We rent out small humanoid robots and robot arms by the week, and their joints come back knocked, overloaded and dusty. We want one planetary robot joint actuator for the whole fleet, with motor, gearing and electronics in one body.

1. Volume is 1,500 a year. Factory cost should stay under 400 euros each.
2. Torque: 10 N m continuous, and 48 N m for 2 s when a customer drives an arm into a stop. Speed: 60 rpm. Continuous output: 52 W.
3. It carries 5 kg, link included, 200 mm away, either across the joint's axis or straight out along it.
4. It fits a space 66 mm square and 62 mm long, and weighs at most 650 g.
5. Both links bolt to the same end. The fixed link has four M5 screws on a 46 mm square, reaching 9 mm in. The moving link has six M4 screws on a 39 mm circle, reaching 5.5 mm in, and three 4 mm dowels on that circle, midway between screws, reaching 3.5 mm in.
6. Ratings apply at 24 V; some packs run from 12 to 60 V. Control is CAN FD. Joints are chained on our existing cable, whose XT30 (2+2) plug has a body 15 x 5.8 mm. Customers tug cables, so it must be possible to secure the plugs.
7. Rotary play at the output is at most 12 arcmin.
8. It knows its output angle at switch-on, without moving.
9. It works indoors in dust, and no grease may leak out.
10. Our workshop can exchange the electronics in 15 minutes without opening the gears.
11. The maker is a precision engineering firm with milling, turning, grinding, gear cutting and sheet work. Its regular suppliers do casting, moulding, sintering, forging, heat treatment, plating, windings and circuit boards.

**Design reasoning**

**What the arm asks of the joint**

Holding 5 kg at 200 mm takes 5 x 9.81 x 0.2 = 9.8 N m, just inside the 10 N m rating. Full torque at 60 rpm would be 63 W, so the 52 W point is 10 N m at 50 rpm, or 8.3 N m at 60. With the load straight out along the axis, the output bearing sits 207 mm from it and sees 49 N x 0.207 m = 10.1 N m of tilt. The 48 N m against a stop sizes the gears.

**Why the motor needs 36:1**

A direct drive filling the whole space might have a gap radius of 28 mm and 40 mm of length. At 41 kPa of gap shear it gives 2π x 0.028² x 0.04 x 41,000 = 8 N m, far short of 48. With 36:1 the motor needs 48/36 = 1.33 N m before losses, at 2,160 rpm for 60 at the output.

The rotor runs outside the stator. An inner rotor with the same 11 mm of radial depth for the stator would have a gap of about Ø39 even in a 66 mm body, and two thirds of the torque. The outer rotor puts the gap at Ø48. A stack of 9 mm then works at 1.33/(2π x 0.024² x 0.009) = 41 kPa, which is reasonable for 2 s. The body comes out 60 mm square and 56 long.

**Two stages in one ring**

A single stage of 36:1 would need a ring with 35 times the sun's teeth. Two stages of 6:1 work with an 18-tooth sun, 36-tooth planets and a 90-tooth ring, module 0.5. Both stages share the ring, so there is one ring to broach and one centre to hold.

At stall each output planet loads its pin with 48/(3 x 0.0135) = 1,185 N, half from each mesh. On a 9 mm face the sun's root sees 593/(9 x 0.5) x 3.2 = 420 MPa. Its flanks bear √(0.175 x 70 x 206,000/1.03) = 1,570 MPa. Sintered wheels might be cheaper, but would not bear those stresses. Suns and planets are 16MnCr5, hobbed and case-hardened.

The input stage carries a sixth of the load, so 4 mm faces do. Its planets run on 695 ball bearings, at 198 N each. A 695 bears about 430 N at rest, so the output planets need needles on hardened 5 mm pins, held at both ends by the carrier and a back plate.

**Getting 47 N m out of the ring**

The ring's reaction at stall is 48 x 35/36 = 46.7 N m. The housing wall round it would be only 1.5 mm at mid-side, too thin to grip a pressed ring. The ring therefore has four lugs, which lie flush in windows of the gear housing. Each pushes with 46.7/(4 x 0.028) = 417 N on about 20 mm², or 21 MPa. The torque goes straight to the part that bolts to the fixed link. The motor housing passes on only the motor's 1.33 N m, so eight M2 screws and a dowel can join the two.

The lugs have 0.1 mm of side play, filled with compound, and do not centre the ring. Its Ø49.99 sleeve does that in the motor housing, whose spigot centres in the gear housing. The screws nip the lugs by 0.04 mm.

**Play within 12 arcmin**

The drawn tooth play gives (0.032 + 0.016)/27 rad = 6.1 arcmin in the output stage. The input stage adds (0.039 + 0.023)/27/6 = 1.3 at the flange, 7.4 in all. Needles and bearings may bring it to about 10. Gears are sorted and run in, which costs less than grinding every flank.

**One row of balls at the output**

A crossed roller bearing would hold the link more stiffly, but it strains the 400 euro aim. A thin 45 x 55 x 6 deep groove bearing takes an estimated 25 N m of tilt at rest, against 10.1. Both its rings are bonded. The price is about 4 arcmin of free rock each way.

**Two angles, one board**

The output angle must be known at switch-on, and the electronics must lift out alone. A sensor at the flange would need wires past the gears. Instead a 2 mm rod, pressed in the output carrier, runs through both hollow suns and carries a small magnet to the rear. A four-pole ring magnet on the rotor sits round it, and reads the same twice a turn. Both sensors are under the driver board. Half a rotor turn is 180/36 = 5° at the output, so the output sensor may err by 2.5° and still pick the right half.

**Power, heat and cables**

Packs of up to 60 V lead to 100 V MOSFETs. Their heat passes through a soft pad into the aluminium cover. Two bus sockets face out of opposite notches, with threads beside each for a plug retainer. Three 1.4 mm phase leads run in front of the rotor to a plug in one corner, which the board's socket meets as the board goes down. A thermistor in the winding has its own small plug. No cable inside the joint moves.

**Making 1,500 a year**

Dies for the two housings might cost 30,000 euros each, or 40 euros a joint in the first year, and every seat would still be machined. Both housings and the cover are milled from 6061-T6. Bores that must agree open to the same side. The output carrier is turned from 7075-T6, for its threads and pin seats. The ring gear is 42CrMo4 bought at 30 HRC and broached last. Its hollow flanks bear 700 MPa at stall and 320 at 10 N m, where such steel lasts at about 750, so it needs no hardening that would move the teeth. Six bearings of one size, bought pins and stock needle cages also serve the cost.

**Assembly and exchange**

The output unit is built first and bonded into the gear housing from the rear. The ring gear and the input stage follow. The motor unit, with bearings, stator and rotor in place, goes over the rod as its sun meshes, and the eight screws are driven from the front while the ring's compound is wet. Then come the output magnet, the board with a soft seal glued to each bus socket, pad and cover, and last a set screw in each retainer thread.

To exchange the board, the workshop pulls the bus plugs, takes off the cover with its four screws, unplugs the thermistor and removes four board screws. The phase plug parts as the board lifts. The gears stay shut, but the new sensors must be calibrated.

**Check against the brief**

- Cost: not costed; prices at 1,500 a year must be summed against the 400 euros before release. The deep groove bearing, sorted gears, unhardened ring, milled housings and shared bearing size serve it.
- 48 N m for 2 s: gear and lug stresses are as above, for planets that share evenly; the teeth's strength at the worst share is still to be worked out. Motor torque with losses and winding heat are to be tested.
- 10 N m, 60 rpm and 52 W: to be tested, with the joint bolted to its link. 10 N m is not continuous at 60 rpm.
- 5 kg at 200 mm: 9.8 N m of torque against 10, and 10.1 N m of tilt against an estimated 25; continuous holding is to be tested for heat.
- Knocks: not shown. The bearing's 25 N m is only 2.5 times the still load's tilt, so the fleet's hardest knock must be measured, and a stronger bearing fitted if it exceeds that.
- Size: met until the brake is added, 60 x 60 x 56 mm against 66 x 66 x 62, without the cable plugs, which stand out at two sides. The buyer must still confirm the room for them.
- Mass: met, likewise without the brake, 565 g specified; the sum of the pieces is nearer 590 g, also under 650.
- Link interfaces: met. Threads are 10 and 6 mm deep, dowel holes 4.
- 12 to 60 V and CAN FD: to be tested. Speed falls with voltage.
- Cable: as drawn the plug has 0.2 mm to spare in height, 0.1 above and 0.1 below. Whether it passes at the worst tolerances of housing, cover, board and plug is to be worked out. Threads for securing it are there; the retainer isn't in the model yet and must be designed.
- Play: 7.4 arcmin from the teeth, about 10 expected; to be tested.
- Angle at switch-on: provided by the output sensor; its error is to be tested.
- Dust and grease: to be tested. The bearing's contact seals stand behind a 0.35 mm gap, and compound closes the lug windows. Each socket notch would let dust through about 1 mm beside the socket, and 0.4 mm over it and at the board's edge. A soft seal fills all three; it stays behind the socket's mouth, so the plug keeps its 0.2 mm. A small window closes the lamp hole, and a set screw closes each retainer thread until a retainer's own screw takes its place.
- Exchange in 15 minutes: to be timed, calibration included.

There is no brake, so an unpowered arm can sink, and someone may be under it. Before release the rotor needs a brake that springs shut without power and holds more than 9.8/36 = 0.27 N m. Whether one fits the 6 mm of length and about 60 g that are left, longer housing included, and leaves the angle sensors undisturbed must still be checked. Until then holding without power is missed; the model doesn't have the brake.

The bus contacts bear 15 A lasting and 30 A briefly, which limits how many chained joints may peak together: two already draw 2 x 23 = 46 A. The robot's controller must therefore hold each chain to 30 A in all for up to 2 s, and to 15 A lasting; the buyer has yet to say whether it can. The fuse that backs this limit at the robot's pack is still missing, in the model too. It must carry 30 A for 2 s, yet open before the contacts overheat; how long they bear an overload must be measured before it can be chosen.

These weak spots stay open. The output rocks slightly; is that stiff enough for the fleet's arms? The M5 threads have only 1 mm of wall toward the corners, which must be proved at full tightening and 48 N m, or thickened. There is no room for a large capacitor, so joints are plugged in with the supply off; can customers be held to that? Both questions go to the buyer.

design.py (build123d, millimetres) builds the pieces and their assembly, and ends with product, the parts list, where each made piece names the folder of its shop programs. Its other words: bodies: what moves as one, the first standing still; joins: how the copies of a body hold; joints: a tree, each at 0 in the pose drawn; flexible: thin and springy; couples: gears, screws, belts and cables; cables: drawn only; order: each copy with the way it comes from, and how far; show: about six seconds of the product at work; part_of: the larger machine; yearly: how many are made in a year; spec: the ratings, loads, sizes and flows of such a product; drives: what moves each axis; tools: tool points with their payload; tolerances: datums, sizes and fits that matter, by piece. Part 1 of 2:

FILE: design.py
"""Planetary robot joint actuator, 60 x 60 x 56: outer-rotor motor, two 6:1 stages, two encoders and driver.

Each piece stands on the actuator's axis, +Z toward the rear. A size named ..._Z is a station behind the
mounting face; housings, ring gear and output carrier have their origin in that face.
"""
from math import acos, cos, pi, radians, sin, sqrt, tan

from build123d import *


# ---- Body
WIDTH = 60
CORNER_D = 72
HOLLOW_R = 45  # two hollows a side, tangent to the R30 swell between them
HOLLOW_DEPTH = 0.75
CORNER_BLEND = 3
FLANGE_Z = -1.5
WINDOW_Z = 8  # a lug of the ring gear lies flush in a window on each side, the round spigot behind it
SPIGOT_Z = 16
SPLIT_Z = 18.5  # the housings meet flush where the side windows end, so that the ring gear can go in
REAR_Z = 54.5
WINDOW_W = 20
LEAD_IN = 0.3
SLIP = 0.04  # on the diameter of a pilot that goes in by hand
REGISTER = 0.01  # on the diameter of a pilot that sets the gears' centres
PRESS = 0.02  # on the diameter of a pressed seat
BOND = 0.02  # on the diameter of a close seat for retaining compound

# ---- Mounting face and output flange
MOUNT_SQUARE = 46
MOUNT_THREAD = 5  # 4 x M5 for the fixed link, in Ø4.2 holes
MOUNT_DEPTH = 10
TIE_OFFSET = 4  # the assembly screws lie in a line with the M5 thread
TIE_BORE_D = 4
TIE_SEAT_Z = 12
TIE_LENGTH = 12
TIE_HEAD_D, TIE_HEAD_H, TIE_KEY = 3.5, 1.3, 1.3  # M2 button head: it has more room in its bore than the shank in its hole
GROOVE_D = 50
GROOVE_R = 1.5
FLANGE_D = 47
FLANGE_GAP = 0.35
LIP_Z = 1.1  # the groove's inner edge ends in a land
FLANGE_CIRCLE = 39
FLANGE_THREAD = 4  # 6 x M4-6H for the moving link, Ø3.3 as tapped
FLANGE_DEPTH = 6
FLANGE_DOWEL_D = 4  # for ISO 8734 dowels
FLANGE_DOWEL_DEPTH = 4
CENTRE_HOLE_D = 1.6
LIP_D = FLANGE_D + 2 * FLANGE_GAP

# ---- Rear end
NOTCH_W = 16
NOTCH_Z = 47.9  # 0.4 under the bus socket, so that the plug passes
RETAINER_THREAD = 1.6  # for a plug retainer
RETAINER_SPACING = 22
RETAINER_Z = 50.2
THREAD_PLUG_LENGTH, THREAD_PLUG_R, THREAD_PLUG_KEY = 2, 29, 0.7  # a set screw keeps dust out of each thread that holds no retainer
COVER_D, COVER_PLAY = 57, 0.1
COVER_SCREW_Z = 52.2
COVER_SCREW_SINK = 1
COVER_SCREW_BORE = 3.9

# ---- Threads: pitch, tap drill, clearance hole; head of an ISO 7046 screw, and its ISO 15065 countersink
PITCH = {1.6: 0.35, 2: 0.4, 3: 0.5, 4: 0.7, 5: 0.8}
TAP_DRILL = {1.6: 1.25, 2: 1.6, 3: 2.5, 4: 3.3, 5: 4.2}
CLEARANCE = {2: 2.4, 3: 3.4}
SUNK_HEAD = {2: 3.8, 3: 5.5}
COUNTERSINK = {2: 4.4, 3: 6.3}
HEAD_RIM = {size: (COUNTERSINK[size] - head) / 2 for size, head in SUNK_HEAD.items()}
RUN_OUT = 3  # pitches of drilled hole under a thread
DRILL_POINT = 140

# ---- Gearing: 1 + 90 / 18 = 6 in each stage, 36 in all
MODULE = 0.5
PRESSURE_ANGLE = 20
SUN_TEETH, PLANET_TEETH, RING_TEETH = 18, 36, 90
# Off each tooth, in sorted and run-in sets. The play lies where the centres scatter most: at the ring, and in the input stage,
# where a sixth of it reaches the flange. 7.4 arcmin in all, just under 10 with the needles' play.
SUN_THINNING, OUTPUT_THINNING, INPUT_THINNING, RING_THINNING = 0.008, 0.008, 0.015, 0.024
STAGE_RATIO = 1 + RING_TEETH / SUN_TEETH
ORBIT_R = MODULE * (SUN_TEETH + PLANET_TEETH) / 2
PLANET_ANGLE = 30
POST_ANGLE = PLANET_ANGLE + 60
OUTPUT_FACE, INPUT_FACE = 9, 4
SUN_TIP_D, PLANET_TIP_D = MODULE * (SUN_TEETH + 2), MODULE * (PLANET_TEETH + 2)
RING_TIP_D = MODULE * (RING_TEETH - 1.6)  # shortened teeth: their tips clear the planets' round roots
PIN_D, NEEDLES_D, NEEDLES_W = 5, 8, 8  # K5x8x8
NEEDLE_PLAY = 0.005  # a JS5 bore round needles and a pin that are both +0/-0.002
PLANET_BORE = NEEDLES_D + NEEDLE_PLAY
WASHER_D, WASHER_T = 10, 0.2
END_PLAY = 0.05  # at each side of a planet
RUNNING_GAP = 0.3

# ---- Bearings: bore, outside, width
# The output has one deep groove row, both rings bonded: 25 N m of tilt at rest, and about 4 arcmin of free rock each way in class C2
MAIN_BORE, MAIN_D, MAIN_W = 45, 55, 6  # 6709
MAIN_INNER_D, MAIN_SHOULDER_D = 48, 52.5
MAIN_Z = 2.5
MAIN_RELIEF = 0.2
SMALL_BORE, SMALL_D, SMALL_W = 5, 13, 4  # 695
SMALL_INNER_D, SMALL_SHOULDER_D = 7.6, 11
MAIN_SEAT_D, SMALL_SEAT_D = MAIN_D + BOND, SMALL_D + BOND
JOURNAL_D = SMALL_BORE - 0.01  # g5: the bearings slide on
JOURNAL_SHOULDER_D = 7.4
SNAP_T, SNAP_GROOVE_W, SNAP_LAND = 0.8, 0.9, 0.6
MAIN_GROOVE_D, MAIN_SNAP_D = 43.8, 47.8
POST_GROOVE_D, POST_SNAP_D = 13.7, 11.1

# ---- Output stage
MAIN_END_Z = MAIN_Z + MAIN_W
CARRIER_Z = MAIN_END_Z + SNAP_GROOVE_W + SNAP_LAND
OUTPUT_PLANET_Z = CARRIER_Z + WASHER_T + END_PLAY
BACK_PLATE_Z = OUTPUT_PLANET_Z + OUTPUT_FACE + END_PLAY + WASHER_T
PLATE_T = 2.5
CAGE_D = 43
PLANET_ROOM_R = 10.1
POST_TIP_R, POST_CORNER_R = 10, 1
POST_SCREW_R, POST_SCREW_LENGTH, POST_THREAD_DEPTH = 17, 8, 6.5
CARRIER_HUB_D, CARRIER_HUB_LENGTH = 13, 2.5  # the first carrier's hub turns inside the back plate
SUN_HOLE_D = CARRIER_HUB_D + 1
DOWEL_LENGTH = 19.8
DOWEL_Z = BACK_PLATE_Z + PLATE_T - DOWEL_LENGTH  # pressed to the back plate's height, whatever its length
DOWEL_HOLE_DEPTH = CARRIER_Z - DOWEL_Z + 1
PILOT_Z = CARRIER_Z - SMALL_W
PILOT_RELIEF = 0.3
PILOT_SEAT_D, PIN_SEAT_D = SMALL_D - PRESS / 2, PIN_D - PRESS  # M7 for the bought bearing, P7 for the bought pins

# ---- Input stage
FIRST_CARRIER_Z = BACK_PLATE_Z + PLATE_T + RUNNING_GAP
PIN_SPIGOT_D, PIN_COLLAR_T = 4, 0.5  # the collar stops the pin on the carrier, and the planet's bearing on the pin
PIN_JOURNAL_D = SMALL_BORE + 0.005  # k5
INPUT_PLANET_Z = FIRST_CARRIER_Z + PLATE_T + PIN_COLLAR_T
CARRIER_EYE_R = 5
SPLINE_D = 9.3  # the sun's teeth, topped, key it into the first carrier's hub by their flanks
SPLINE_MINOR_D, SPLINE_MAJOR_D = 8.3, SPLINE_D + 0.1
CHIP_GROOVE_D, CHIP_GROOVE_W = 9.8, 0.6  # the broach runs out in it, and the spline's end seats on its floor
SUN_SEAT_D = 7.5  # reamed with the pin holes; the sun's ground spigot is pressed in it and centres the carrier
INPUT_SUN_FACE = 4.5
SUN_BORE = 2.5  # passes over the bare sensing rod
SUN_WASHER_BORE, SUN_WASHER_D, SUN_WASHER_T = 3, 6, 0.5  # picked from 0.3 to 0.7 thick, gauged from the joint faces, for the first carrier's end play
WASHER_SEAT_D, WASHER_SEAT_DEPTH = SUN_WASHER_D + 0.1, 0.25  # centres it in the output sun's end
SUN_WASHER_Z = FIRST_CARRIER_Z + PLATE_T - WASHER_SEAT_DEPTH
SUN_SHAFT_Z = SUN_WASHER_Z + SUN_WASHER_T + END_PLAY

# ---- Ring gear
RING_BODY_D, RING_SLEEVE_D, RING_RECESS_D, RING_CLAMP_D = 54, 50, 57.4, 52
RING_ROOM_D = 57
RING_TEETH_Z = CARRIER_Z + WASHER_T
RING_END_Z = INPUT_PLANET_Z + INPUT_FACE + 0.2
RING_STEP_Z = MAIN_END_Z + 0.15  # clear of the widest bearing, so that the lugs seat first; compound fills the gap
LUG_PLAY, LUG_ROOT_R = 0.1, 2.2  # the lugs take the torque, and leave the centring to the sleeve
LUG_END_Z = SPIGOT_Z + 0.04  # a nip: the housing screws clamp the lugs; compound takes up their side play and seals the windows
SLEEVE_ROOM_D, SLEEVE_SEAT_Z = 56, 26
SPIGOT_D, SPIGOT_SEAT_Z = WIDTH - SLIP, SPIGOT_Z - RUNNING_GAP
SPIGOT_SEAT_D = SPIGOT_D + REGISTER
CLOCK_D, CLOCK_LENGTH, CLOCK_R, CLOCK_ANGLE = 2, 6, 33, 135
CLOCK_HOLE_DEPTH = CLOCK_LENGTH / 2 + 1

# ---- Motor
PARTITION_Z = RING_END_Z + 0.2
FLOOR_Z = PARTITION_Z + 1.5
MOTOR_ROOM_D = 55.4
SLOTS, POLES = 24, 28
STATOR_D, STATOR_BORE, STATOR_YOKE_D, STACK = 48, 26, 30.6, 9
STATOR_FLAT = 0.6
TOOTH_W, SHOE_T, SLOT_OPENING = 2.2, 0.9, 1.2
END_TURN = 1.6
STATOR_Z = FLOOR_Z + 0.5 + END_TURN
STATOR_SEAT_D = 28
AIR_GAP, MAGNET_T, MAGNET_W, MAGNET_LENGTH = 0.4, 1.4, 4.6, 10.5
MAGNET_POCKET_W = MAGNET_W + 0.1  # behind the stack, each magnet's end lies between two fingers of the hub's rim
YOKE_D = 54
YOKE_BORE = STATOR_D + 2 * (AIR_GAP + MAGNET_T)
HUB_RIM_Z = STATOR_Z + STACK + RUNNING_GAP
HUB_WEB_Z = STATOR_Z + STACK + END_TURN + 0.4
HUB_END_Z = HUB_WEB_Z + 1.2
HUB_LIP_T, HUB_LIP_D = 0.6, 53.6
HUB_RIM_D, HUB_BOSS_D, HUB_NOSE_D = STATOR_D + 1, 20, 9
HUB_WINDOWS, HUB_WINDOW_D, HUB_WINDOW_CIRCLE = 6, 11, 34
POST_GROOVE_Z = PARTITION_Z + SNAP_LAND
FRONT_BEARING_Z = POST_GROOVE_Z + SNAP_GROOVE_W
SPACER_T = 1
REAR_BEARING_Z = FRONT_BEARING_Z + SMALL_W + SPACER_T
HUB_Z = REAR_BEARING_Z + SMALL_W
POST_END_Z = HUB_Z + 1.1
WAVE_FITTED, WAVE_FREE = 0.5, 0.9
SHAFT_FLATS = 4  # across the two flats that drive the sun shaft; the hub is pressed on flats and arcs alike, with compound

# ---- Encoders
SENSE_T = 1.5
SENSE_Z = HUB_END_Z - SENSE_T
SHAFT_END_Z = SENSE_Z
RING_MAGNET_D, RING_MAGNET_BORE = 17, 12  # 4 poles, the fewest that leave no field at the output's sensor on the axis
ROD_MAGNET_D, ROD_MAGNET_BORE, ROD_MAGNET_T = 3, 1, 1
ROD_D, ROD_TIP_D, ROD_TIP_LENGTH, ROD_CHAMFER = 2, 1.5, 2, 0.25
ROD_PRESS = 0.015  # h6 in an H6 seat: its grip alone keeps the output's zero
ENCODER_W, ENCODER_T, ENCODER_GAP = 3, 0.9, 0.7
ENCODER_PLACES = [(0, 0), (0, 0.25 - RING_MAGNET_BORE / 2)]  # output; rotor, at the ring's inner edge

# ---- Board and cover
BOARD_T, BOARD_D, BOARD_GAP = 1.2, 54.6, 0.4
BOARD_Z = HUB_END_Z + ENCODER_GAP + ENCODER_T
BOARD_TOP_Z = BOARD_Z + BOARD_T
BOARD_DOWEL_R, BOARD_DOWEL_SHIFT, BOARD_DOWEL_HOLE_D, BOARD_DOWEL_PROUD = 30.5, 1, CLOCK_D + 0.05, 2  # two dowels centre the sensors on the axis
BOARD_DOWEL_DEPTH = CLOCK_LENGTH - BOARD_DOWEL_PROUD + 1
BOARD_HOLE_D = 2.2
LOBE_W, LOBE_D, LOBE_R, LOBE_ROOT_R = 17.8, 67, 3.1, 2.2  # corner pockets for the ears of board and cover
BOARD_SCREW_AT = (25.3, 16.6)
BOARD_SCREW_LENGTH, COVER_SCREW_LENGTH = 5, 5
SOCKET_W, SOCKET_H, SOCKET_LENGTH, SOCKET_MOUTH_X = 13.6, 5.2, 10, 27.2  # Amass XT30PW (2+2)
SOCKET_PINS = [(-11.5, 4.2, 1.8), (-11.5, -0.8, 1.8), (-11.5, -3.9, 0.8), (-11.5, -5.9, 0.8), (-4, 5.6, 1), (-4, -5.6, 1)]  # x, y, hole: +, -, CAN H, CAN L, two legs
PIN_PLAY, PIN_TAIL = 0.2, 1.7
PLUG_W, PLUG_T, PLUG_PITCH, PLUG_HOLE_D = 11.9, 5.2, 3.5, 1.8  # Amass MR30
PLUG_ANGLE, PLUG_R, PLUG_SHIFT = 45, 30.2, 2.3
PHASE_SOCKET_H, PLUG_BODY, PLUG_NOSE, PLUG_LEAD_IN = 9, 4, 6, 0.4  # MR30PB-M; MR30-F
PLUG_CUP_D, PLUG_CUP_LENGTH, PLUG_BOOT_WALL = 2.4, 3.5, 1  # the leads are soldered across the cups, inside a soft moulded boot
PLUG_GAP = 0.4  # between the two shoulders when the board is down; the contacts overlap 5 mm
PLUG_H = PLUG_BOOT_WALL + PLUG_CUP_LENGTH + PLUG_BODY
PLUG_SEAT_Z, PLUG_PLAY = BOARD_Z - PHASE_SOCKET_H - PLUG_GAP - PLUG_H, 0.1  # the boot stands in a seat sunk into the floor
CHANNEL_W, SLOT_SHIFT = 12.6, 5.5
LEAD_D, LEAD_Z, LEAD_START_R = 1.4, FLOOR_Z + 0.95, 23.4
NTC_ANGLE, NTC_D, NTC_LEAD_D, NTC_BEND_R = 225, 1.8, 0.6, 2  # the winding's thermistor; its leads rise in that corner's slot
NTC_SOCKET_R, NTC_SOCKET_W, NTC_SOCKET_LENGTH, NTC_SOCKET_H = 29.5, 4.2, 4.5, 1.4  # Molex Pico-EZmate 78171-0002
NTC_PLUG_W, NTC_PLUG_LENGTH, NTC_PLUG_H, NTC_MATED_H, NTC_PITCH, NTC_LEAD_HEIGHT = 3, 3.5, 1.25, 1.55, 1.2, 1.1
EAR_CUT = 3.6  # from the diagonal: the board's ear is cut back over that slot
FET_W, FET_LENGTH, FET_T, FET_PITCH, FET_Y = 5, 6, 1, 5.8, 17.6
PAD_T, PAD_SQUEEZED, PAD_W, PAD_R, PAD_RECESS = 1.5, 1.2, 5, 2.1, 0.4
COVER_Z = BOARD_TOP_Z + FET_T + PAD_SQUEEZED - PAD_RECESS
COVER_ROOF, COVER_ROOM_D, COVER_ROOM_Y, COVER_ROOM_R = 1.5, 54, 14.3, 2.2
COVER_THREAD_DEPTH = 4
SOCKET_ROOM_W, SOCKET_ROOM_X, SOCKET_ROOM_Z = 15.4, 13, BOARD_TOP_Z + SOCKET_H + 0.4  # passes a plug body of 15 x 5.8
LAMP_AT, LAMP_HOLE_D = (0, -24), 1.5
SOCKET_SEAL_LENGTH = 2  # behind the socket's mouth, out of the plug's way

LOW = (Align.CENTER, Align.CENTER, Align.MIN)
MOUNT_HOLES = [(i * MOUNT_SQUARE / 2, j * MOUNT_SQUARE / 2) for i, j in ((1, 1), (-1, 1), (-1, -1), (1, -1))]
TIE_HOLES = [(x + k * TIE_OFFSET * (1 if x > 0 else -1), y - k * TIE_OFFSET * (1 if y > 0 else -1)) for x, y in MOUNT_HOLES for k in (1, -1)]
BOARD_HOLES = [(i * BOARD_SCREW_AT[0], j * BOARD_SCREW_AT[1]) for i, j in ((1, 1), (-1, 1), (-1, -1), (1, -1))]
FET_PLACES = [((k - 2.5) * FET_PITCH, FET_Y) for k in range(6)]
CORNER_ANGLES = (45, 135, 225, 315)
TIE_THREAD_DEPTH = TIE_SEAT_Z + TIE_LENGTH - SPLIT_Z + 1
BOARD_THREAD_DEPTH = BOARD_SCREW_LENGTH - BOARD_T + 1


def polar(r, angle, across=0):
    """The point r out along a ray, and `across` to its left."""
    c, s = cos(radians(angle)), sin(radians(angle))
    return r * c - across * s, r * s + across * c


def circle_of(r, count, start=0):
    return [polar(r, start + k * 360 / count) for k in range(count)]


PLUG_PINS = [polar(PLUG_R, PLUG_ANGLE, PLUG_SHIFT + k * PLUG_PITCH) for k in (-1, 0, 1)]
PLUG_AT = polar(PLUG_R, PLUG_ANGLE, PLUG_SHIFT)
BOARD_DOWELS = [polar(BOARD_DOWEL_R, angle, BOARD_DOWEL_SHIFT) for angle in CORNER_ANGLES[1::2]]
SLOT_MIRRORS = ((-1, 1), (-1, -1), (1, -1))


def level(z):
    return Plane.XY.offset(z)


def from_front(z):
    """A plane at station z whose holes run toward the rear."""
    return Plane((0, 0, z), x_dir=(1, 0, 0), z_dir=(0, 0, -1))


def radial(r, angle, z):
    """A plane r from the axis whose holes run toward the axis."""
    return Plane((*polar(r, angle), z), x_dir=(0, 0, 1), z_dir=(*polar(1, angle), 0))


# ---- Sketches

def corners_on(sketch, d):
    """The corners of a sketch that lie on a circle about the axis."""
    return [v for v in sketch.vertices() if abs(Vector(v).length - d / 2) < 0.01 and abs(v.Y) > 0.01]


def half_section(points):
    """(diameter, z) corners as a face to revolve."""
    with BuildSketch(Plane.XZ) as section:
        Polygon(*[(d / 2, z) for d, z in points], align=None)
    return section.sketch


def sleeve(bore, outside, length, inner_chamfer=0.0, outer_chamfer=0.0):
    """Half section of a plain ring."""
    a, b = inner_chamfer, outer_chamfer
    points = [(bore, a), (bore + 2 * a, 0), (outside - 2 * b, 0), (outside, b), (outside, length - b), (outside - 2 * b, length), (bore + 2 * a, length), (bore, length - a)]
    return half_section(list(dict.fromkeys(points)))


def drilled(d, depth):
    """A drilled hole with its point, to subtract."""
    point = d / 2 / tan(radians(DRILL_POINT / 2))
    return Solid.revolve(half_section([(0, 0), (d, 0), (d, -depth), (0, -depth - point)]).face(), 360, Axis.Z)


def tapped(size, depth):
    """A blind thread at its major diameter over its tap drill, to subtract."""
    core, bottom = TAP_DRILL[size], depth + RUN_OUT * PITCH[size]
    point = core / 2 / tan(radians(DRILL_POINT / 2))
    return Solid.revolve(half_section([(0, 0), (size, 0), (size, -depth), (core, -depth), (core, -bottom), (0, -bottom - point)]).face(), 360, Axis.Z)


def body_outline():
    """The square with trimmed corners and wavy sides."""
    swell = WIDTH / 2
    out = swell - HOLLOW_DEPTH + HOLLOW_R
    aside = sqrt((swell + HOLLOW_R) ** 2 - out ** 2)
    touch = swell / (swell + HOLLOW_R)
    with BuildSketch() as side:
        with BuildLine():
            crest = RadiusArc((out * touch, -aside * touch), (out * touch, aside * touch), -swell)
            rise = sqrt(HOLLOW_R ** 2 - (swell - aside) ** 2)
            upper = RadiusArc(crest @ 1, (out - rise, swell), HOLLOW_R)
            lower = RadiusArc((out - rise, -swell), crest @ 0, HOLLOW_R)
            Polyline(upper @ 1, (WIDTH, swell), (WIDTH, -swell), lower @ 0)
        make_face()
    with BuildSketch() as outline:
        Circle(CORNER_D / 2)
        with PolarLocations(0, 4):
            add(side.sketch, mode=Mode.SUBTRACT)
        fillet(corners_on(outline, CORNER_D), CORNER_BLEND)
    return outline.sketch


def lobed(d, inset=0.0):
    """A circle with four corner lobes: the housing's rear cavity, and what lies in it."""
    with BuildSketch() as shape:
        for angle in CORNER_ANGLES[:2]:
            Rectangle(CORNER_D, LOBE_W - 2 * inset, rotation=angle)
        Circle(LOBE_D / 2 - inset, mode=Mode.INTERSECT)
        fillet(shape.vertices().filter_by(lambda v: Vector(v).length > d / 2), LOBE_R - inset)
        Circle(d / 2)
        fillet(corners_on(shape, d), LOBE_ROOT_R + inset)
    return shape.sketch


def corner_channel():
    """The corner pocket for the phase plug, open to the motor's room."""
    with BuildSketch() as channel:
        with Locations(polar(CORNER_D / 2, PLUG_ANGLE, PLUG_SHIFT)):
            Rectangle(CORNER_D / 2, CHANNEL_W, rotation=PLUG_ANGLE)
        Circle(LOBE_D / 2, mode=Mode.INTERSECT)
        fillet(channel.vertices(), LOBE_R)
    return channel.sketch


def corner_slot(sx=1, sy=1):
    """The pocket in each other corner, mirrored by the signs sx and sy: too narrow for the phase socket, so that the board fits one way."""
    ends = [polar(r, PLUG_ANGLE, SLOT_SHIFT) for r in (CORNER_D / 3, sqrt((LOBE_D / 2 - LOBE_R) ** 2 - SLOT_SHIFT ** 2) - 0.1)]
    with BuildSketch() as slot:
        SlotArc(Edge.make_line(*[(sx * x, sy * y) for x, y in ends]), 2 * LOBE_R)
    return slot.sketch


def plug_seat():
    with BuildSketch() as seat, Locations(PLUG_AT):
        SlotOverall(PLUG_W + 2 * PLUG_PLAY, PLUG_T + 2 * PLUG_PLAY, rotation=PLUG_ANGLE + 90)
    return seat.sketch


def with_flat(d, flat):
    """A round with a flat toward +X."""
    with BuildSketch() as shape:
        Circle(d / 2)
        with Locations((d / 2 - flat, 0)):
            Rectangle(d, d, align=(Align.MIN, Align.CENTER), mode=Mode.SUBTRACT)
    return shape.sketch


def stator_post():
    return with_flat(STATOR_BORE - SLIP, STATOR_FLAT)


def with_flats(d, across):
    """A round with two flats, toward +X and -X."""
    with BuildSketch() as shape:
        Circle(d / 2)
        Rectangle(across, d + 1, mode=Mode.INTERSECT)
    return shape.sketch


def toothed(count, tip_d, foot_d, root_d, thinning, start, crest=0.0):
    """Involute teeth, the first centred on the angle `start`; the flanks run from foot_d to tip_d."""
    alpha = radians(PRESSURE_ANGLE)
    base = MODULE * count * cos(alpha)

    def half_tooth(d):
        roll = acos(min(base / d, 1))
        return ((pi * MODULE / 2 - thinning) / (MODULE * count) + tan(alpha) - alpha - tan(roll) + roll) * 180 / pi

    flank, step = (foot_d, (foot_d + tip_d) / 2, tip_d), 360 / count
    with BuildLine() as tooth:
        up = ThreePointArc(*[polar(d / 2, -half_tooth(d)) for d in flank])
        down = ThreePointArc(*[polar(d / 2, half_tooth(d)) for d in flank[::-1]])
        ThreePointArc(up @ 1, (tip_d / 2 + crest, 0), down @ 0)
        ThreePointArc(down @ 1, polar(root_d / 2, step / 2), polar(foot_d / 2, step - half_tooth(foot_d)))
    return Face(Wire([edge.rotate(Axis.Z, start + k * step) for k in range(count) for edge in tooth.edges()]))


def gear(count, thinning, start):
    """A hobbed wheel with round roots."""
    pitch = MODULE * count
    root = pitch - 2.5 * MODULE
    foot = max(pitch * cos(radians(PRESSURE_ANGLE)), root + 0.6 * MODULE)
    return toothed(count, pitch + 2 * MODULE, foot, root, thinning, start)


def ring_teeth():
    """The toothed bore of the ring gear, with round roots and a tooth toward each planet."""
    return toothed(RING_TEETH, MODULE * (RING_TEETH + 2.1), RING_TIP_D, RING_TIP_D, -RING_THINNING, PLANET_ANGLE + 180 / RING_TEETH, 0.25 * MODULE)


def spline_hole():
    return toothed(SUN_TEETH, SPLINE_MAJOR_D, SPLINE_MINOR_D, SPLINE_MINOR_D, SUN_THINNING + PRESS, PLANET_ANGLE)


def lug_outline():
    """The ring gear's body with its four lugs, which end flush with the sides."""
    with BuildSketch() as lugs:
        for angle in (0, 90):
            Rectangle(CORNER_D, WINDOW_W - LUG_PLAY, rotation=angle)
        Circle(RING_BODY_D / 2)
        add(body_outline(), mode=Mode.INTERSECT)
        fillet(corners_on(lugs, RING_BODY_D), LUG_ROOT_R)
    return lugs.sketch


def carrier_posts():
    """The three posts between the output planets."""
    with BuildSketch() as posts:
        Circle(CAGE_D / 2)
        Circle(POST_TIP_R, mode=Mode.SUBTRACT)
        with PolarLocations(ORBIT_R, 3, PLANET_ANGLE):
            Circle(PLANET_ROOM_R, mode=Mode.SUBTRACT)
        fillet(corners_on(posts, CAGE_D) + corners_on(posts, 2 * POST_TIP_R), POST_CORNER_R)
    return posts.sketch


def first_carrier_outline():
    with BuildSketch() as plate:
        RegularPolygon(ORBIT_R + 2 * CARRIER_EYE_R, 3, rotation=PLANET_ANGLE)
        fillet(plate.vertices(), CARRIER_EYE_R)
    return plate.sketch


def cover_outline():
    return lobed(COVER_D - COVER_PLAY, COVER_PLAY / 2)


def cover_room():
    """The hollow over the board's parts; the land beside it lies on the gap pad."""
    with BuildSketch() as room:
        Circle(COVER_ROOM_D / 2)
        with Locations((0, COVER_ROOM_Y)):
            Rectangle(WIDTH, WIDTH, align=(Align.CENTER, Align.MIN), mode=Mode.SUBTRACT)
        fillet(corners_on(room, COVER_ROOM_D), COVER_ROOM_R)
    return room.sketch


def socket_room():
    with BuildSketch() as room:
        with Locations((SOCKET_ROOM_X, 0)):
            RectangleRounded(WIDTH / 2, SOCKET_ROOM_W, COVER_ROOM_R, align=(Align.MIN, Align.CENTER))
    return room.sketch


def pad_outline(play=0.0):
    with BuildSketch() as pad, Locations((0, FET_Y)):
        RectangleRounded(5 * FET_PITCH + FET_W + 2 * play, PAD_W + 2 * play, PAD_R + play)
    return pad.sketch


# ---- Housings

def make_gear_housing():
    with BuildPart() as housing:
        extrude(body_outline(), SPLIT_Z)
        # lip with its half-round groove, bearing seat, room for the ring gear, spigot seat
        revolve(half_section([
            (0, 0), (GROOVE_D, 0), (GROOVE_D, LIP_Z), (LIP_D, LIP_Z), (LIP_D, MAIN_Z - MAIN_RELIEF),
            (MAIN_SHOULDER_D, MAIN_Z - MAIN_RELIEF), (MAIN_SHOULDER_D, MAIN_Z), (MAIN_SEAT_D, MAIN_Z), (MAIN_SEAT_D, WINDOW_Z - LEAD_IN),
            (MAIN_SEAT_D + 2 * LEAD_IN, WINDOW_Z), (RING_ROOM_D, WINDOW_Z), (RING_ROOM_D, SPIGOT_SEAT_Z), (SPIGOT_SEAT_D, SPIGOT_SEAT_Z),
            (SPIGOT_SEAT_D, SPLIT_Z - LEAD_IN), (SPIGOT_SEAT_D + 2 * LEAD_IN, SPLIT_Z), (0, SPLIT_Z)]), Axis.Z, mode=Mode.SUBTRACT)
        Torus(GROOVE_D / 2, GROOVE_R, mode=Mode.SUBTRACT)
        # windows for the ring gear's lugs
        with BuildSketch(level(WINDOW_Z)):
            for angle in (0, 90):
                Rectangle(CORNER_D, WINDOW_W, rotation=angle)
        extrude(amount=SPLIT_Z, mode=Mode.SUBTRACT)
        with Locations(from_front(0)):
            with Locations(MOUNT_HOLES):
                add(tapped(MOUNT_THREAD, MOUNT_DEPTH), mode=Mode.SUBTRACT)
            with Locations(TIE_HOLES):
                CounterBoreHole(CLEARANCE[2] / 2, TIE_BORE_D / 2, TIE_SEAT_Z)
        with Locations((*polar(CLOCK_R, CLOCK_ANGLE), SPLIT_Z)):
            add(drilled(CLOCK_D + PRESS, CLOCK_HOLE_DEPTH), mode=Mode.SUBTRACT)
    return housing.part


def make_motor_housing():
    with BuildPart() as housing:
        extrude(level(SPLIT_Z) * body_outline(), REAR_Z - SPLIT_Z)
        revolve(half_section([(0, SPIGOT_Z), (SPIGOT_D - 2 * LEAD_IN, SPIGOT_Z), (SPIGOT_D, SPIGOT_Z + LEAD_IN), (SPIGOT_D, SPLIT_Z), (0, SPLIT_Z)]), Axis.Z)
        # gear chamber with the seat of the ring gear's sleeve
        revolve(half_section([
            (0, SPIGOT_Z), (SLEEVE_ROOM_D, SPIGOT_Z), (SLEEVE_ROOM_D, SLEEVE_SEAT_Z), (RING_SLEEVE_D + 2 * LEAD_IN, SLEEVE_SEAT_Z),
            (RING_SLEEVE_D, SLEEVE_SEAT_Z + LEAD_IN), (RING_SLEEVE_D, PARTITION_Z), (0, PARTITION_Z)]), Axis.Z, mode=Mode.SUBTRACT)
        # motor room, ledges for board and cover, corner pockets, the phase plug's seat
        with Locations(level(FLOOR_Z)):
            Cylinder(MOTOR_ROOM_D / 2, REAR_Z, align=LOW, mode=Mode.SUBTRACT)
        extrude(level(BOARD_Z) * lobed(MOTOR_ROOM_D), REAR_Z, mode=Mode.SUBTRACT)
        extrude(level(COVER_Z) * lobed(COVER_D), REAR_Z, mode=Mode.SUBTRACT)
        with BuildSketch(level(FLOOR_Z)):
            add(corner_channel())
            for signs in SLOT_MIRRORS:
                add(corner_slot(*signs))
        extrude(amount=BOARD_Z - FLOOR_Z, mode=Mode.SUBTRACT)
        extrude(level(PLUG_SEAT_Z) * plug_seat(), FLOOR_Z - PLUG_SEAT_Z, mode=Mode.SUBTRACT)
        # stator post with its shoulder and flat
        with Locations(level(FLOOR_Z)):
            Cylinder(STATOR_SEAT_D / 2, STATOR_Z - FLOOR_Z, align=LOW)
        extrude(level(STATOR_Z) * stator_post(), POST_END_Z - STATOR_Z)
        chamfer(housing.faces().filter_by(Plane.XY).sort_by_distance((0, 0, POST_END_Z))[0].edges(), LEAD_IN)
        # seat of the rotor bearings, with snap ring groove and lip; open to the front, as the ring gear's is
        revolve(half_section([
            (0, PARTITION_Z), (SMALL_SEAT_D + 2 * LEAD_IN, PARTITION_Z), (SMALL_SEAT_D, PARTITION_Z + LEAD_IN), (SMALL_SEAT_D, POST_GROOVE_Z),
            (POST_GROOVE_D, POST_GROOVE_Z), (POST_GROOVE_D, FRONT_BEARING_Z), (SMALL_SEAT_D, FRONT_BEARING_Z), (SMALL_SEAT_D, HUB_Z),
            (SMALL_SHOULDER_D, HUB_Z), (SMALL_SHOULDER_D, POST_END_Z), (0, POST_END_Z)]), Axis.Z, mode=Mode.SUBTRACT)
        # socket notches and the threads beside them
        with BuildSketch(level(NOTCH_Z)):
            Rectangle(CORNER_D, NOTCH_W)
        extrude(amount=REAR_Z, mode=Mode.SUBTRACT)
        with Locations(*[radial(WIDTH / 2, angle, RETAINER_Z) for angle in (0, 180)]), GridLocations(0, RETAINER_SPACING, 1, 2):
            Hole(RETAINER_THREAD / 2, 5)
        with Locations(*[radial(CORNER_D / 2 - COVER_SCREW_SINK, angle, COVER_SCREW_Z) for angle in CORNER_ANGLES]):
            Cylinder(COVER_SCREW_BORE / 2, 1, align=LOW, mode=Mode.SUBTRACT)
            CounterSinkHole(CLEARANCE[2] / 2, SUNK_HEAD[2] / 2, 3, 90)
        with Locations(level(BOARD_Z)):
            with Locations(BOARD_HOLES):
                add(tapped(2, BOARD_THREAD_DEPTH), mode=Mode.SUBTRACT)
            with Locations(BOARD_DOWELS):
                add(drilled(CLOCK_D, BOARD_DOWEL_DEPTH), mode=Mode.SUBTRACT)
        with Locations(from_front(SPLIT_Z)):
            with Locations(TIE_HOLES):
                add(tapped(2, TIE_THREAD_DEPTH), mode=Mode.SUBTRACT)
            with Locations(polar(CLOCK_R, -CLOCK_ANGLE)):
                add(drilled(CLOCK_D, CLOCK_HOLE_DEPTH), mode=Mode.SUBTRACT)
    return housing.part


def make_rear_cover():
    height = REAR_Z - COVER_Z
    with BuildPart() as cover:
        extrude(cover_outline(), height)
        chamfer(cover.edges().group_by(Axis.Z)[0], LEAD_IN)
        extrude(cover_room(), height - COVER_ROOF, mode=Mode.SUBTRACT)
        with BuildSketch(), PolarLocations(0, 2):
            add(socket_room())
        extrude(amount=SOCKET_ROOM_Z - COVER_Z, mode=Mode.SUBTRACT)
        extrude(pad_outline(0.1), PAD_RECESS, mode=Mode.SUBTRACT)
        with Locations((*LAMP_AT, height)):
            Hole(LAMP_HOLE_D / 2)
        with Locations(*[radial(LOBE_D / 2, angle, COVER_SCREW_Z - COVER_Z) for angle in CORNER_ANGLES]):
            add(tapped(2, COVER_THREAD_DEPTH), mode=Mode.SUBTRACT)
    return cover.part


# ---- Reducer

RING_PILOT_D = RING_SLEEVE_D - REGISTER
RING_BLANK_BORE = RING_TIP_D - 0.2
RING_SLEEVE = [(RING_PILOT_D, LUG_END_Z), (RING_PILOT_D, RING_END_Z - LEAD_IN), (RING_PILOT_D - 2 * LEAD_IN, RING_END_Z)]
RING_RECESS = [(RING_RECESS_D, WINDOW_Z), (RING_RECESS_D, RING_STEP_Z), (RING_CLAMP_D, RING_STEP_Z), (RING_CLAMP_D, RING_TEETH_Z),
               (RING_BLANK_BORE + 4 * LEAD_IN, RING_TEETH_Z), (RING_BLANK_BORE, RING_TEETH_Z + 2 * LEAD_IN)]
RING_MOUTH = [(RING_BLANK_BORE + 4 * LEAD_IN, RING_END_Z), (RING_BLANK_BORE, RING_END_Z - 2 * LEAD_IN)]


def make_ring_gear():
    with BuildPart() as ring:
        extrude(level(WINDOW_Z) * lug_outline(), LUG_END_Z - WINDOW_Z)
        revolve(half_section([(0, LUG_END_Z), *RING_SLEEVE, (0, RING_END_Z)]), Axis.Z)
        # the step that backs the output bearing, room for its snap ring, and a lead-in at each end of the teeth
        revolve(half_section([(0, WINDOW_Z), *RING_RECESS, *RING_MOUTH[::-1], (0, RING_END_Z)]), Axis.Z, mode=Mode.SUBTRACT)
        extrude(ring_teeth(), RING_END_Z, dir=(0, 0, 1), mode=Mode.SUBTRACT)
    return ring.part


CARRIER_SEAT_D = MAIN_BORE - BOND  # bonded over 760 mm2: 55 N m of tilt at 5 MPa; the snap ring is a backstop
CARRIER_PROFILE = [
    (FLANGE_D - 2 * LEAD_IN, FLANGE_Z), (FLANGE_D, FLANGE_Z + LEAD_IN), (FLANGE_D, MAIN_Z), (CARRIER_SEAT_D, MAIN_Z), (CARRIER_SEAT_D, MAIN_END_Z),
    (MAIN_GROOVE_D, MAIN_END_Z), (MAIN_GROOVE_D, MAIN_END_Z + SNAP_GROOVE_W), (CARRIER_SEAT_D, MAIN_END_Z + SNAP_GROOVE_W),
    (CARRIER_SEAT_D, CARRIER_Z - LEAD_IN), (CARRIER_SEAT_D - 2 * LEAD_IN, CARRIER_Z)]
PILOT_SEAT = [(PILOT_SEAT_D + 2 * LEAD_IN, CARRIER_Z), (PILOT_SEAT_D, CARRIER_Z - LEAD_IN), (PILOT_SEAT_D, PILOT_Z)]


def make_output_carrier():
    with BuildPart() as carrier:
        revolve(half_section([
            *CARRIER_PROFILE, *PILOT_SEAT, (SMALL_SHOULDER_D, PILOT_Z),
            (SMALL_SHOULDER_D, PILOT_Z - PILOT_RELIEF), (ROD_D + 2 * LEAD_IN, PILOT_Z - PILOT_RELIEF),
            (ROD_D, PILOT_Z - PILOT_RELIEF - LEAD_IN), (ROD_D, FLANGE_Z + ROD_TIP_LENGTH),
            (CENTRE_HOLE_D, FLANGE_Z + ROD_TIP_LENGTH), (CENTRE_HOLE_D, FLANGE_Z)]), Axis.Z)
        extrude(level(CARRIER_Z) * carrier_posts(), BACK_PLATE_Z - CARRIER_Z)
        with Locations(level(CARRIER_Z)), PolarLocations(ORBIT_R, 3, PLANET_ANGLE):
            CounterSinkHole(PIN_SEAT_D / 2, PIN_D / 2 + LEAD_IN, DOWEL_HOLE_DEPTH, 90)
        with Locations(level(BACK_PLATE_Z)), PolarLocations(POST_SCREW_R, 3, POST_ANGLE):
            add(tapped(3, POST_THREAD_DEPTH), mode=Mode.SUBTRACT)
        with Locations(from_front(FLANGE_Z)):
            with PolarLocations(FLANGE_CIRCLE / 2, 6, 30):
                add(tapped(FLANGE_THREAD, FLANGE_DEPTH), mode=Mode.SUBTRACT)
            with PolarLocations(FLANGE_CIRCLE / 2, 3):
                add(drilled(FLANGE_DOWEL_D, FLANGE_DOWEL_DEPTH), mode=Mode.SUBTRACT)
    return carrier.part


def make_back_plate():
    with BuildPart() as plate:
        Cylinder(CAGE_D / 2, PLATE_T, align=LOW)
        Hole(SUN_HOLE_D / 2)
        with Locations(level(PLATE_T)):
            with PolarLocations(ORBIT_R, 3, PLANET_ANGLE):
                Hole((PIN_D + PRESS) / 2)
            with PolarLocations(POST_SCREW_R, 3, POST_ANGLE):
                CounterSinkHole(CLEARANCE[3] / 2, COUNTERSINK[3] / 2, counter_sink_angle=90)
    return plate.part


def planet(face, bore, thinning):
    with BuildPart() as wheel:
        revolve(sleeve(bore, PLANET_TIP_D + 1, face, LEAD_IN, LEAD_IN + 0.5), Axis.Z)  # the teeth's ends are chamfered to find their mates
        extrude(gear(PLANET_TEETH, thinning, 180 / PLANET_TEETH), face, dir=(0, 0, 1), mode=Mode.INTERSECT)
    return wheel.part


def make_output_planet():
    return planet(OUTPUT_FACE, PLANET_BORE, OUTPUT_THINNING)


def make_input_planet():
    return planet(INPUT_FACE, SMALL_SEAT_D, INPUT_THINNING)


SUN_FACE_AT, SPLINE_AT, SUN_SPIGOT_AT, SUN_LENGTH = (z - PILOT_Z for z in (OUTPUT_PLANET_Z, BACK_PLATE_Z, FIRST_CARRIER_Z, FIRST_CARRIER_Z + PLATE_T))
SUN_SPIGOT_D = SUN_SEAT_D + PRESS
OUTPUT_SUN_PROFILE = [
    (JOURNAL_D - 2 * LEAD_IN, 0), (JOURNAL_D, LEAD_IN), (JOURNAL_D, SMALL_W), (JOURNAL_SHOULDER_D, SMALL_W), (JOURNAL_SHOULDER_D, SUN_FACE_AT),
    (SUN_TIP_D - 2 * LEAD_IN, SUN_FACE_AT), (SUN_TIP_D, SUN_FACE_AT + LEAD_IN), (SUN_TIP_D, SPLINE_AT), (SPLINE_D, SPLINE_AT), (SPLINE_D, SUN_SPIGOT_AT - LEAD_IN),
    (SPLINE_D - 2 * LEAD_IN, SUN_SPIGOT_AT), (SUN_SPIGOT_D, SUN_SPIGOT_AT), (SUN_SPIGOT_D, SUN_LENGTH - LEAD_IN), (SUN_SPIGOT_D - 2 * LEAD_IN, SUN_LENGTH)]


def sun(profile):
    """A hollow pinion on its journal, with a lead-in for the sensing rod; a tooth points to each planet."""
    length = profile[-1][1]
    with BuildPart() as pinion:
        revolve(half_section([(SUN_BORE, LEAD_IN), (SUN_BORE + 2 * LEAD_IN, 0), *[(d + (d == SUN_TIP_D), z) for d, z in profile], (SUN_BORE, length)]), Axis.Z)
        extrude(gear(SUN_TEETH, SUN_THINNING, PLANET_ANGLE), length, dir=(0, 0, 1), mode=Mode.INTERSECT)
    return pinion.part


def make_output_sun():
    with BuildPart() as pinion:
        add(sun(OUTPUT_SUN_PROFILE))  # apart from the first carrier, so that the hob runs out
        with Locations(level(SUN_LENGTH)):
            Hole(WASHER_SEAT_D / 2, WASHER_SEAT_DEPTH)
    return pinion.part


SHAFT_SHOULDER_AT, SHAFT_FLAT_AT, SHAFT_LENGTH = (z - SUN_SHAFT_Z for z in (FRONT_BEARING_Z - WAVE_FITTED, HUB_Z + LEAD_IN, SHAFT_END_Z))
SUN_SHAFT_PROFILE = [
    (SUN_TIP_D - 2 * LEAD_IN, 0), (SUN_TIP_D, LEAD_IN), (SUN_TIP_D, INPUT_SUN_FACE), (JOURNAL_SHOULDER_D, INPUT_SUN_FACE), (JOURNAL_SHOULDER_D, SHAFT_SHOULDER_AT),
    (JOURNAL_D, SHAFT_SHOULDER_AT), (JOURNAL_D, SHAFT_LENGTH - LEAD_IN), (JOURNAL_D - 2 * LEAD_IN, SHAFT_LENGTH)]


def make_sun_shaft():
    with BuildPart() as shaft:
        add(sun(SUN_SHAFT_PROFILE))
        # two flats, each with a lead-in; the hub stops on their shoulders
        flat = SHAFT_FLATS / 2
        with BuildSketch(Plane.XZ):
            Polygon((flat, SHAFT_FLAT_AT), (SMALL_BORE, SHAFT_FLAT_AT), (SMALL_BORE, SHAFT_LENGTH), (flat - LEAD_IN, SHAFT_LENGTH), (flat, SHAFT_LENGTH - LEAD_IN), align=None)
            mirror(about=Plane.YZ)
        extrude(amount=SMALL_BORE, both=True, mode=Mode.SUBTRACT)
    return shaft.part


def make_first_carrier():
    with BuildPart() as carrier:
        extrude(first_carrier_outline(), PLATE_T)
        with Locations(level(-CARRIER_HUB_LENGTH)):
            Cylinder(CARRIER_HUB_D / 2, CARRIER_HUB_LENGTH, align=LOW)
        # spline in the hub, the groove behind it, and the seat of the sun's spigot
        extrude(spline_hole(), CARRIER_HUB_LENGTH, dir=(0, 0, -1), mode=Mode.SUBTRACT)
        Cylinder(CHIP_GROOVE_D / 2, CHIP_GROOVE_W, align=(Align.CENTER, Align.CENTER, Align.MAX), mode=Mode.SUBTRACT)
        Hole(SUN_SEAT_D / 2)
        with Locations(level(PLATE_T)), PolarLocations(ORBIT_R, 3, PLANET_ANGLE):
            CounterSinkHole(PIN_SPIGOT_D / 2, PIN_SPIGOT_D / 2 + LEAD_IN / 2, counter_sink_angle=90)
    return carrier.part


PIN_JOURNAL_AT = PLATE_T + PIN_COLLAR_T
PIN_LENGTH = PIN_JOURNAL_AT + SMALL_W
PIN_PROFILE = [
    (PIN_SPIGOT_D + PRESS - 2 * LEAD_IN, 0), (PIN_SPIGOT_D + PRESS, LEAD_IN), (PIN_SPIGOT_D + PRESS, PLATE_T), (JOURNAL_SHOULDER_D, PLATE_T),
    (JOURNAL_SHOULDER_D, PIN_JOURNAL_AT), (PIN_JOURNAL_D, PIN_JOURNAL_AT), (PIN_JOURNAL_D, PIN_LENGTH - LEAD_IN), (PIN_JOURNAL_D - 2 * LEAD_IN, PIN_LENGTH)]


def make_planet_pin():
    with BuildPart() as pin:
        revolve(half_section([(0, 0), *PIN_PROFILE, (0, PIN_LENGTH)]), Axis.Z)
    return pin.part


# ---- Rotor and sensing

HUB_RIM_AT, HUB_POCKET_AT, HUB_WEB_AT, HUB_BORE_LENGTH, HUB_LENGTH = (z - HUB_Z for z in (HUB_RIM_Z, STATOR_Z + MAGNET_LENGTH, HUB_WEB_Z, SENSE_Z, HUB_END_Z))
HUB_SEAT_D, HUB_STOP_D = YOKE_BORE - SLIP, SMALL_BORE + 0.2
HUB_MOUTH = [(HUB_STOP_D + 2 * LEAD_IN, 0), (HUB_STOP_D, LEAD_IN)]
HUB_PROFILE = [
    (JOURNAL_SHOULDER_D, 0), (HUB_NOSE_D, (HUB_NOSE_D - JOURNAL_SHOULDER_D) / 2), (HUB_NOSE_D, HUB_RIM_AT), (HUB_SEAT_D - 2 * LEAD_IN, HUB_RIM_AT),
    (HUB_SEAT_D, HUB_RIM_AT + LEAD_IN), (HUB_SEAT_D, HUB_LENGTH - HUB_LIP_T), (HUB_LIP_D, HUB_LENGTH - HUB_LIP_T), (HUB_LIP_D, HUB_LENGTH)]
HUB_RECESS = [
    (RING_MAGNET_D + SLIP + 2 * LEAD_IN, HUB_LENGTH), (RING_MAGNET_D + SLIP, HUB_LENGTH - LEAD_IN), (RING_MAGNET_D + SLIP, HUB_BORE_LENGTH)]


def hub_bore():
    return with_flats(JOURNAL_D - PRESS, SHAFT_FLATS - PRESS)


def make_rotor_hub():
    with BuildPart() as hub:
        revolve(half_section([(0, LEAD_IN), *HUB_MOUTH[::-1], *HUB_PROFILE, *HUB_RECESS, (0, HUB_BORE_LENGTH)]), Axis.Z)
        with BuildSketch(level(HUB_RIM_AT)):  # room for the end turns
            Circle(HUB_RIM_D / 2)
            Circle(HUB_BOSS_D / 2, mode=Mode.SUBTRACT)
        extrude(amount=HUB_WEB_AT - HUB_RIM_AT, mode=Mode.SUBTRACT)
        with BuildSketch(level(HUB_RIM_AT)), PolarLocations(YOKE_BORE / 2, POLES):  # a pocket for each magnet
            Rectangle(4 * MAGNET_T, MAGNET_POCKET_W)
        extrude(amount=HUB_POCKET_AT - HUB_RIM_AT, mode=Mode.SUBTRACT)
        with PolarLocations(HUB_WINDOW_CIRCLE / 2, HUB_WINDOWS):
            Hole(HUB_WINDOW_D / 2)
        extrude(hub_bore(), HUB_LENGTH, mode=Mode.SUBTRACT)
    return hub.part


YOKE_LENGTH = HUB_END_Z - HUB_LIP_T - STATOR_Z


def make_rotor_yoke():
    with BuildPart() as yoke:
        revolve(sleeve(YOKE_BORE, YOKE_D, YOKE_LENGTH, LEAD_IN), Axis.Z)
    return yoke.part


SPACER_D = SMALL_D - 0.1


def make_bearing_spacer():
    with BuildPart() as spacer:
        revolve(sleeve(SMALL_SHOULDER_D, SPACER_D, SPACER_T), Axis.Z)
    return spacer.part


ROD_LENGTH, ROD_SHANK_D, ROD_END_D = HUB_END_Z - FLANGE_Z, ROD_D + ROD_PRESS, ROD_MAGNET_BORE - SLIP
ROD_SEAT_AT = ROD_LENGTH - ROD_MAGNET_T

ROD_PROFILE = [
    (ROD_TIP_D, 0), (ROD_TIP_D, ROD_TIP_LENGTH), (ROD_SHANK_D, ROD_TIP_LENGTH), (ROD_SHANK_D, ROD_SEAT_AT - ROD_CHAMFER), (ROD_SHANK_D - 2 * ROD_CHAMFER, ROD_SEAT_AT),
    (ROD_END_D, ROD_SEAT_AT), (ROD_END_D, ROD_LENGTH - ROD_CHAMFER), (ROD_END_D - 2 * ROD_CHAMFER, ROD_LENGTH)]


def make_sensing_rod():
    with BuildPart() as rod:
        revolve(half_section([(0, 0), *ROD_PROFILE, (0, ROD_LENGTH)]), Axis.Z)
    return rod.part


def board_outline():
    with BuildSketch() as outline:
        add(lobed(BOARD_D, BOARD_GAP))
        with Locations(polar(CORNER_D / 2, NTC_ANGLE, EAR_CUT)):
            Rectangle(CORNER_D / 2, LOBE_W / 2, NTC_ANGLE, align=(Align.CENTER, Align.MIN), mode=Mode.SUBTRACT)
        Circle(BOARD_D / 2)
        fillet(outline.vertices().sort_by_distance(polar((BOARD_D + LOBE_D) / 4, NTC_ANGLE, EAR_CUT))[:2], 1)
    return outline.sketch


def make_driver_board():
    with BuildPart() as board:
        extrude(board_outline(), BOARD_T)
        with Locations(BOARD_HOLES):
            Hole(BOARD_HOLE_D / 2)
        with Locations(BOARD_DOWELS):
            Hole(BOARD_DOWEL_HOLE_D / 2)
        with Locations(PLUG_PINS):
            Hole(PLUG_HOLE_D / 2)
        for x, y, d in SOCKET_PINS:
            with PolarLocations(SOCKET_MOUTH_X, 2), Locations((x, y)):
                Hole(d / 2)
    return board.part


# ---- Bought parts

def plain_ring(bore, outside, length, inner_chamfer=0.0, outer_chamfer=0.0):
    with BuildPart() as ring:
        revolve(sleeve(bore, outside, length, inner_chamfer, outer_chamfer), Axis.Z)
    return ring.part


def outer_race(inner_d, shoulder_d, outside, width):
    """A ball bearing's outer ring with its two shields or seals."""
    with BuildPart() as race:
        revolve(sleeve(shoulder_d, outside, width, 0, LEAD_IN), Axis.Z)
        revolve(Pos(0, 0, 0.25) * sleeve(inner_d + 0.2, shoulder_d, width - 0.5), Axis.Z)
    return race.part


def snap_ring(bore, outside, gap):
    with BuildPart() as ring:
        revolve(sleeve(bore, outside, SNAP_T), Axis.Z)
        Box(outside, gap, 2 * SNAP_T, align=(Align.MIN, Align.CENTER, Align.CENTER), mode=Mode.SUBTRACT)
    return ring.part


def make_output_needle_set():
    return plain_ring(PIN_D, NEEDLES_D, NEEDLES_W)


def dowel(d, length):
    with BuildPart() as pin:
        Cylinder(d / 2, length, align=LOW)
        chamfer(pin.edges().filter_by(GeomType.CIRCLE), d / 10)
    return pin.part


def button_screw(length):
    """M2, of the form of ISO 7380-1."""
    with BuildPart() as screw:
        revolve(half_section([(0, -length), (1.5, -length), (2, 0.25 - length), (2, 0), (TIE_HEAD_D, 0), (TIE_HEAD_D, TIE_HEAD_H), (0, TIE_HEAD_H)]), Axis.Z)
        fillet(screw.edges().group_by(Axis.Z)[-1], 0.9)
        with BuildSketch(level(TIE_HEAD_H)):
            RegularPolygon(TIE_KEY / 2, 6, major_radius=False)
        extrude(amount=-0.8, mode=Mode.SUBTRACT)
    return screw.part


def set_screw():
    """M1.6 with a hexagon socket."""
    d, length = RETAINER_THREAD, THREAD_PLUG_LENGTH
    with BuildPart() as screw:
        revolve(half_section([(0, -length), (d - 0.4, -length), (d, 0.2 - length), (d, 0), (0, 0)]), Axis.Z)
        with BuildSketch():
            RegularPolygon(THREAD_PLUG_KEY / 2, 6, major_radius=False)
        extrude(amount=-0.8, mode=Mode.SUBTRACT)
    return screw.part


def cross_recess(size):
    """The cross under z = 0, to subtract."""
    with BuildPart() as cross:
        Cone(0.2 * size, 0.52 * size, 0.5 * size, align=(Align.CENTER, Align.CENTER, Align.MAX))
        with BuildSketch():
            for angle in (0, 90):
                Rectangle(2 * size, 0.25 * size, rotation=angle)
        extrude(amount=-size, mode=Mode.INTERSECT)
    return cross.part


def pan_screw(length):
    """ISO 7045 M2."""
    with BuildPart() as screw:
        revolve(half_section([(0, -length), (1.5, -length), (2, 0.25 - length), (2, 0), (4, 0), (4, 0.7), (2.4, 1.6), (0, 1.6)]), Axis.Z)
        with Locations(level(1.6)):
            add(cross_recess(2), mode=Mode.SUBTRACT)
    return screw.part


def sunk_screw(size, length):
    """ISO 7046."""
    head = SUNK_HEAD[size]
    with BuildPart() as screw:
        revolve(half_section([(0, -length), (size - 0.5, -length), (size, 0.25 - length), (size, (size - COUNTERSINK[size]) / 2), (head, -HEAD_RIM[size]), (head, 0), (0, 0)]), Axis.Z)
        add(cross_recess(size), mode=Mode.SUBTRACT)
    return screw.part


def stator_lamination():
    with BuildSketch() as lamination:
        Circle(STATOR_D / 2)
        Circle(STATOR_D / 2 - SHOE_T, mode=Mode.SUBTRACT)
        with PolarLocations(STATOR_D / 2, SLOTS, 180 / SLOTS):
            Rectangle(4 * SHOE_T, SLOT_OPENING, mode=Mode.SUBTRACT)
        with PolarLocations((STATOR_D - SHOE_T) / 4, SLOTS):
            Rectangle((STATOR_D - SHOE_T) / 2, TOOTH_W)
        Circle(STATOR_YOKE_D / 2)
        add(with_flat(STATOR_BORE, STATOR_FLAT), mode=Mode.SUBTRACT)
    return lamination.sketch


def make_stator_core():
    with BuildPart() as core:
        extrude(stator_lamination(), STACK)
    return core.part


def make_stator_winding():
    """A coil on each tooth, the ring of links in front, three tails, and the thermistor in its sleeve."""
    inner, outer = STATOR_YOKE_D / 2 + 0.2, STATOR_D / 2 - SHOE_T - 0.4
    with BuildPart() as coil:
        for r in (inner, outer):
            with BuildSketch(Plane.YZ.offset(r)), Locations((0, STACK / 2)):
                RectangleRounded(2 * r * tan(pi / SLOTS) - 0.25, STACK + 2 * END_TURN, END_TURN)
        loft()
        Box(STATOR_D, TOOTH_W, STACK, align=LOW, mode=Mode.SUBTRACT)
    with BuildPart() as winding:
        with PolarLocations(0, SLOTS):
            add(coil.part)
        revolve(Pos(0, 0, 0.3 - END_TURN) * sleeve(STATOR_SEAT_D + 1, 2 * inner + 1, END_TURN - 0.6), Axis.Z)
        for k in (-1, 0, 1):
            tail = Plane((*polar(LEAD_START_R, PLUG_ANGLE, PLUG_SHIFT + k * PLUG_PITCH), LEAD_Z - STATOR_Z), z_dir=(*polar(-1, PLUG_ANGLE), 0))
            with Locations(tail):
                Cylinder(0.5, 2.5, align=LOW)
        with Locations(Plane((*polar(LEAD_START_R, NTC_ANGLE, SLOT_SHIFT), LEAD_Z + 0.3 - STATOR_Z), z_dir=(*polar(-1, NTC_ANGLE), 0))):
            Cylinder(NTC_D / 2, 3, align=LOW)
    return winding.part


def make_rotor_magnet():
    with BuildPart() as magnet:
        revolve(sleeve(YOKE_BORE - 2 * MAGNET_T, YOKE_BORE - SLIP, MAGNET_LENGTH), Axis.Z)
        Box(YOKE_D, MAGNET_W, MAGNET_LENGTH, align=(Align.MIN, Align.CENTER, Align.MIN), mode=Mode.INTERSECT)
    return magnet.part


def make_bus_socket():
    """Its mouth faces +X; its pins pass through the board."""
    with BuildPart() as socket:
        Box(SOCKET_LENGTH, SOCKET_W, SOCKET_H, align=(Align.MAX, Align.CENTER, Align.MIN))
        with BuildSketch(Plane.YZ) as mouth:
            with Locations((0, SOCKET_H / 2)):
                Rectangle(SOCKET_W - 1.2, SOCKET_H - 1.2)
            chamfer(mouth.vertices().group_by(Axis.X)[0], 1)  # the key
        extrude(amount=-6, mode=Mode.SUBTRACT)
        for (x, y, hole), height in zip(SOCKET_PINS, (2.6, 2.6, 3.4, 1.8, 0.3, 0.3)):
            with Locations((x, y, -PIN_TAIL)):
                Cylinder((hole - PIN_PLAY) / 2, PIN_TAIL + height + (hole - PIN_PLAY) * (x < -SOCKET_LENGTH) * 0.6, align=LOW)
            if x < -SOCKET_LENGTH:
                with Locations(Plane.YZ.offset(x)), Locations((y, height)):
                    Cylinder((hole - PIN_PLAY) * 0.45, -x - 1, align=LOW)
    return socket.part


def plug_section(inset=0.0):
    """Round at one end and, if inset, cut flat at the tip of the other, so that it mates one way."""
    with BuildSketch() as section:
        SlotOverall(PLUG_W - 2 * inset, PLUG_T - 2 * inset, rotation=90)
        if inset:
            with Locations((0, PLUG_W / 2 - inset - 0.5)):
                Rectangle(PLUG_T, 2, align=(Align.CENTER, Align.MIN), mode=Mode.SUBTRACT)
    return section.sketch
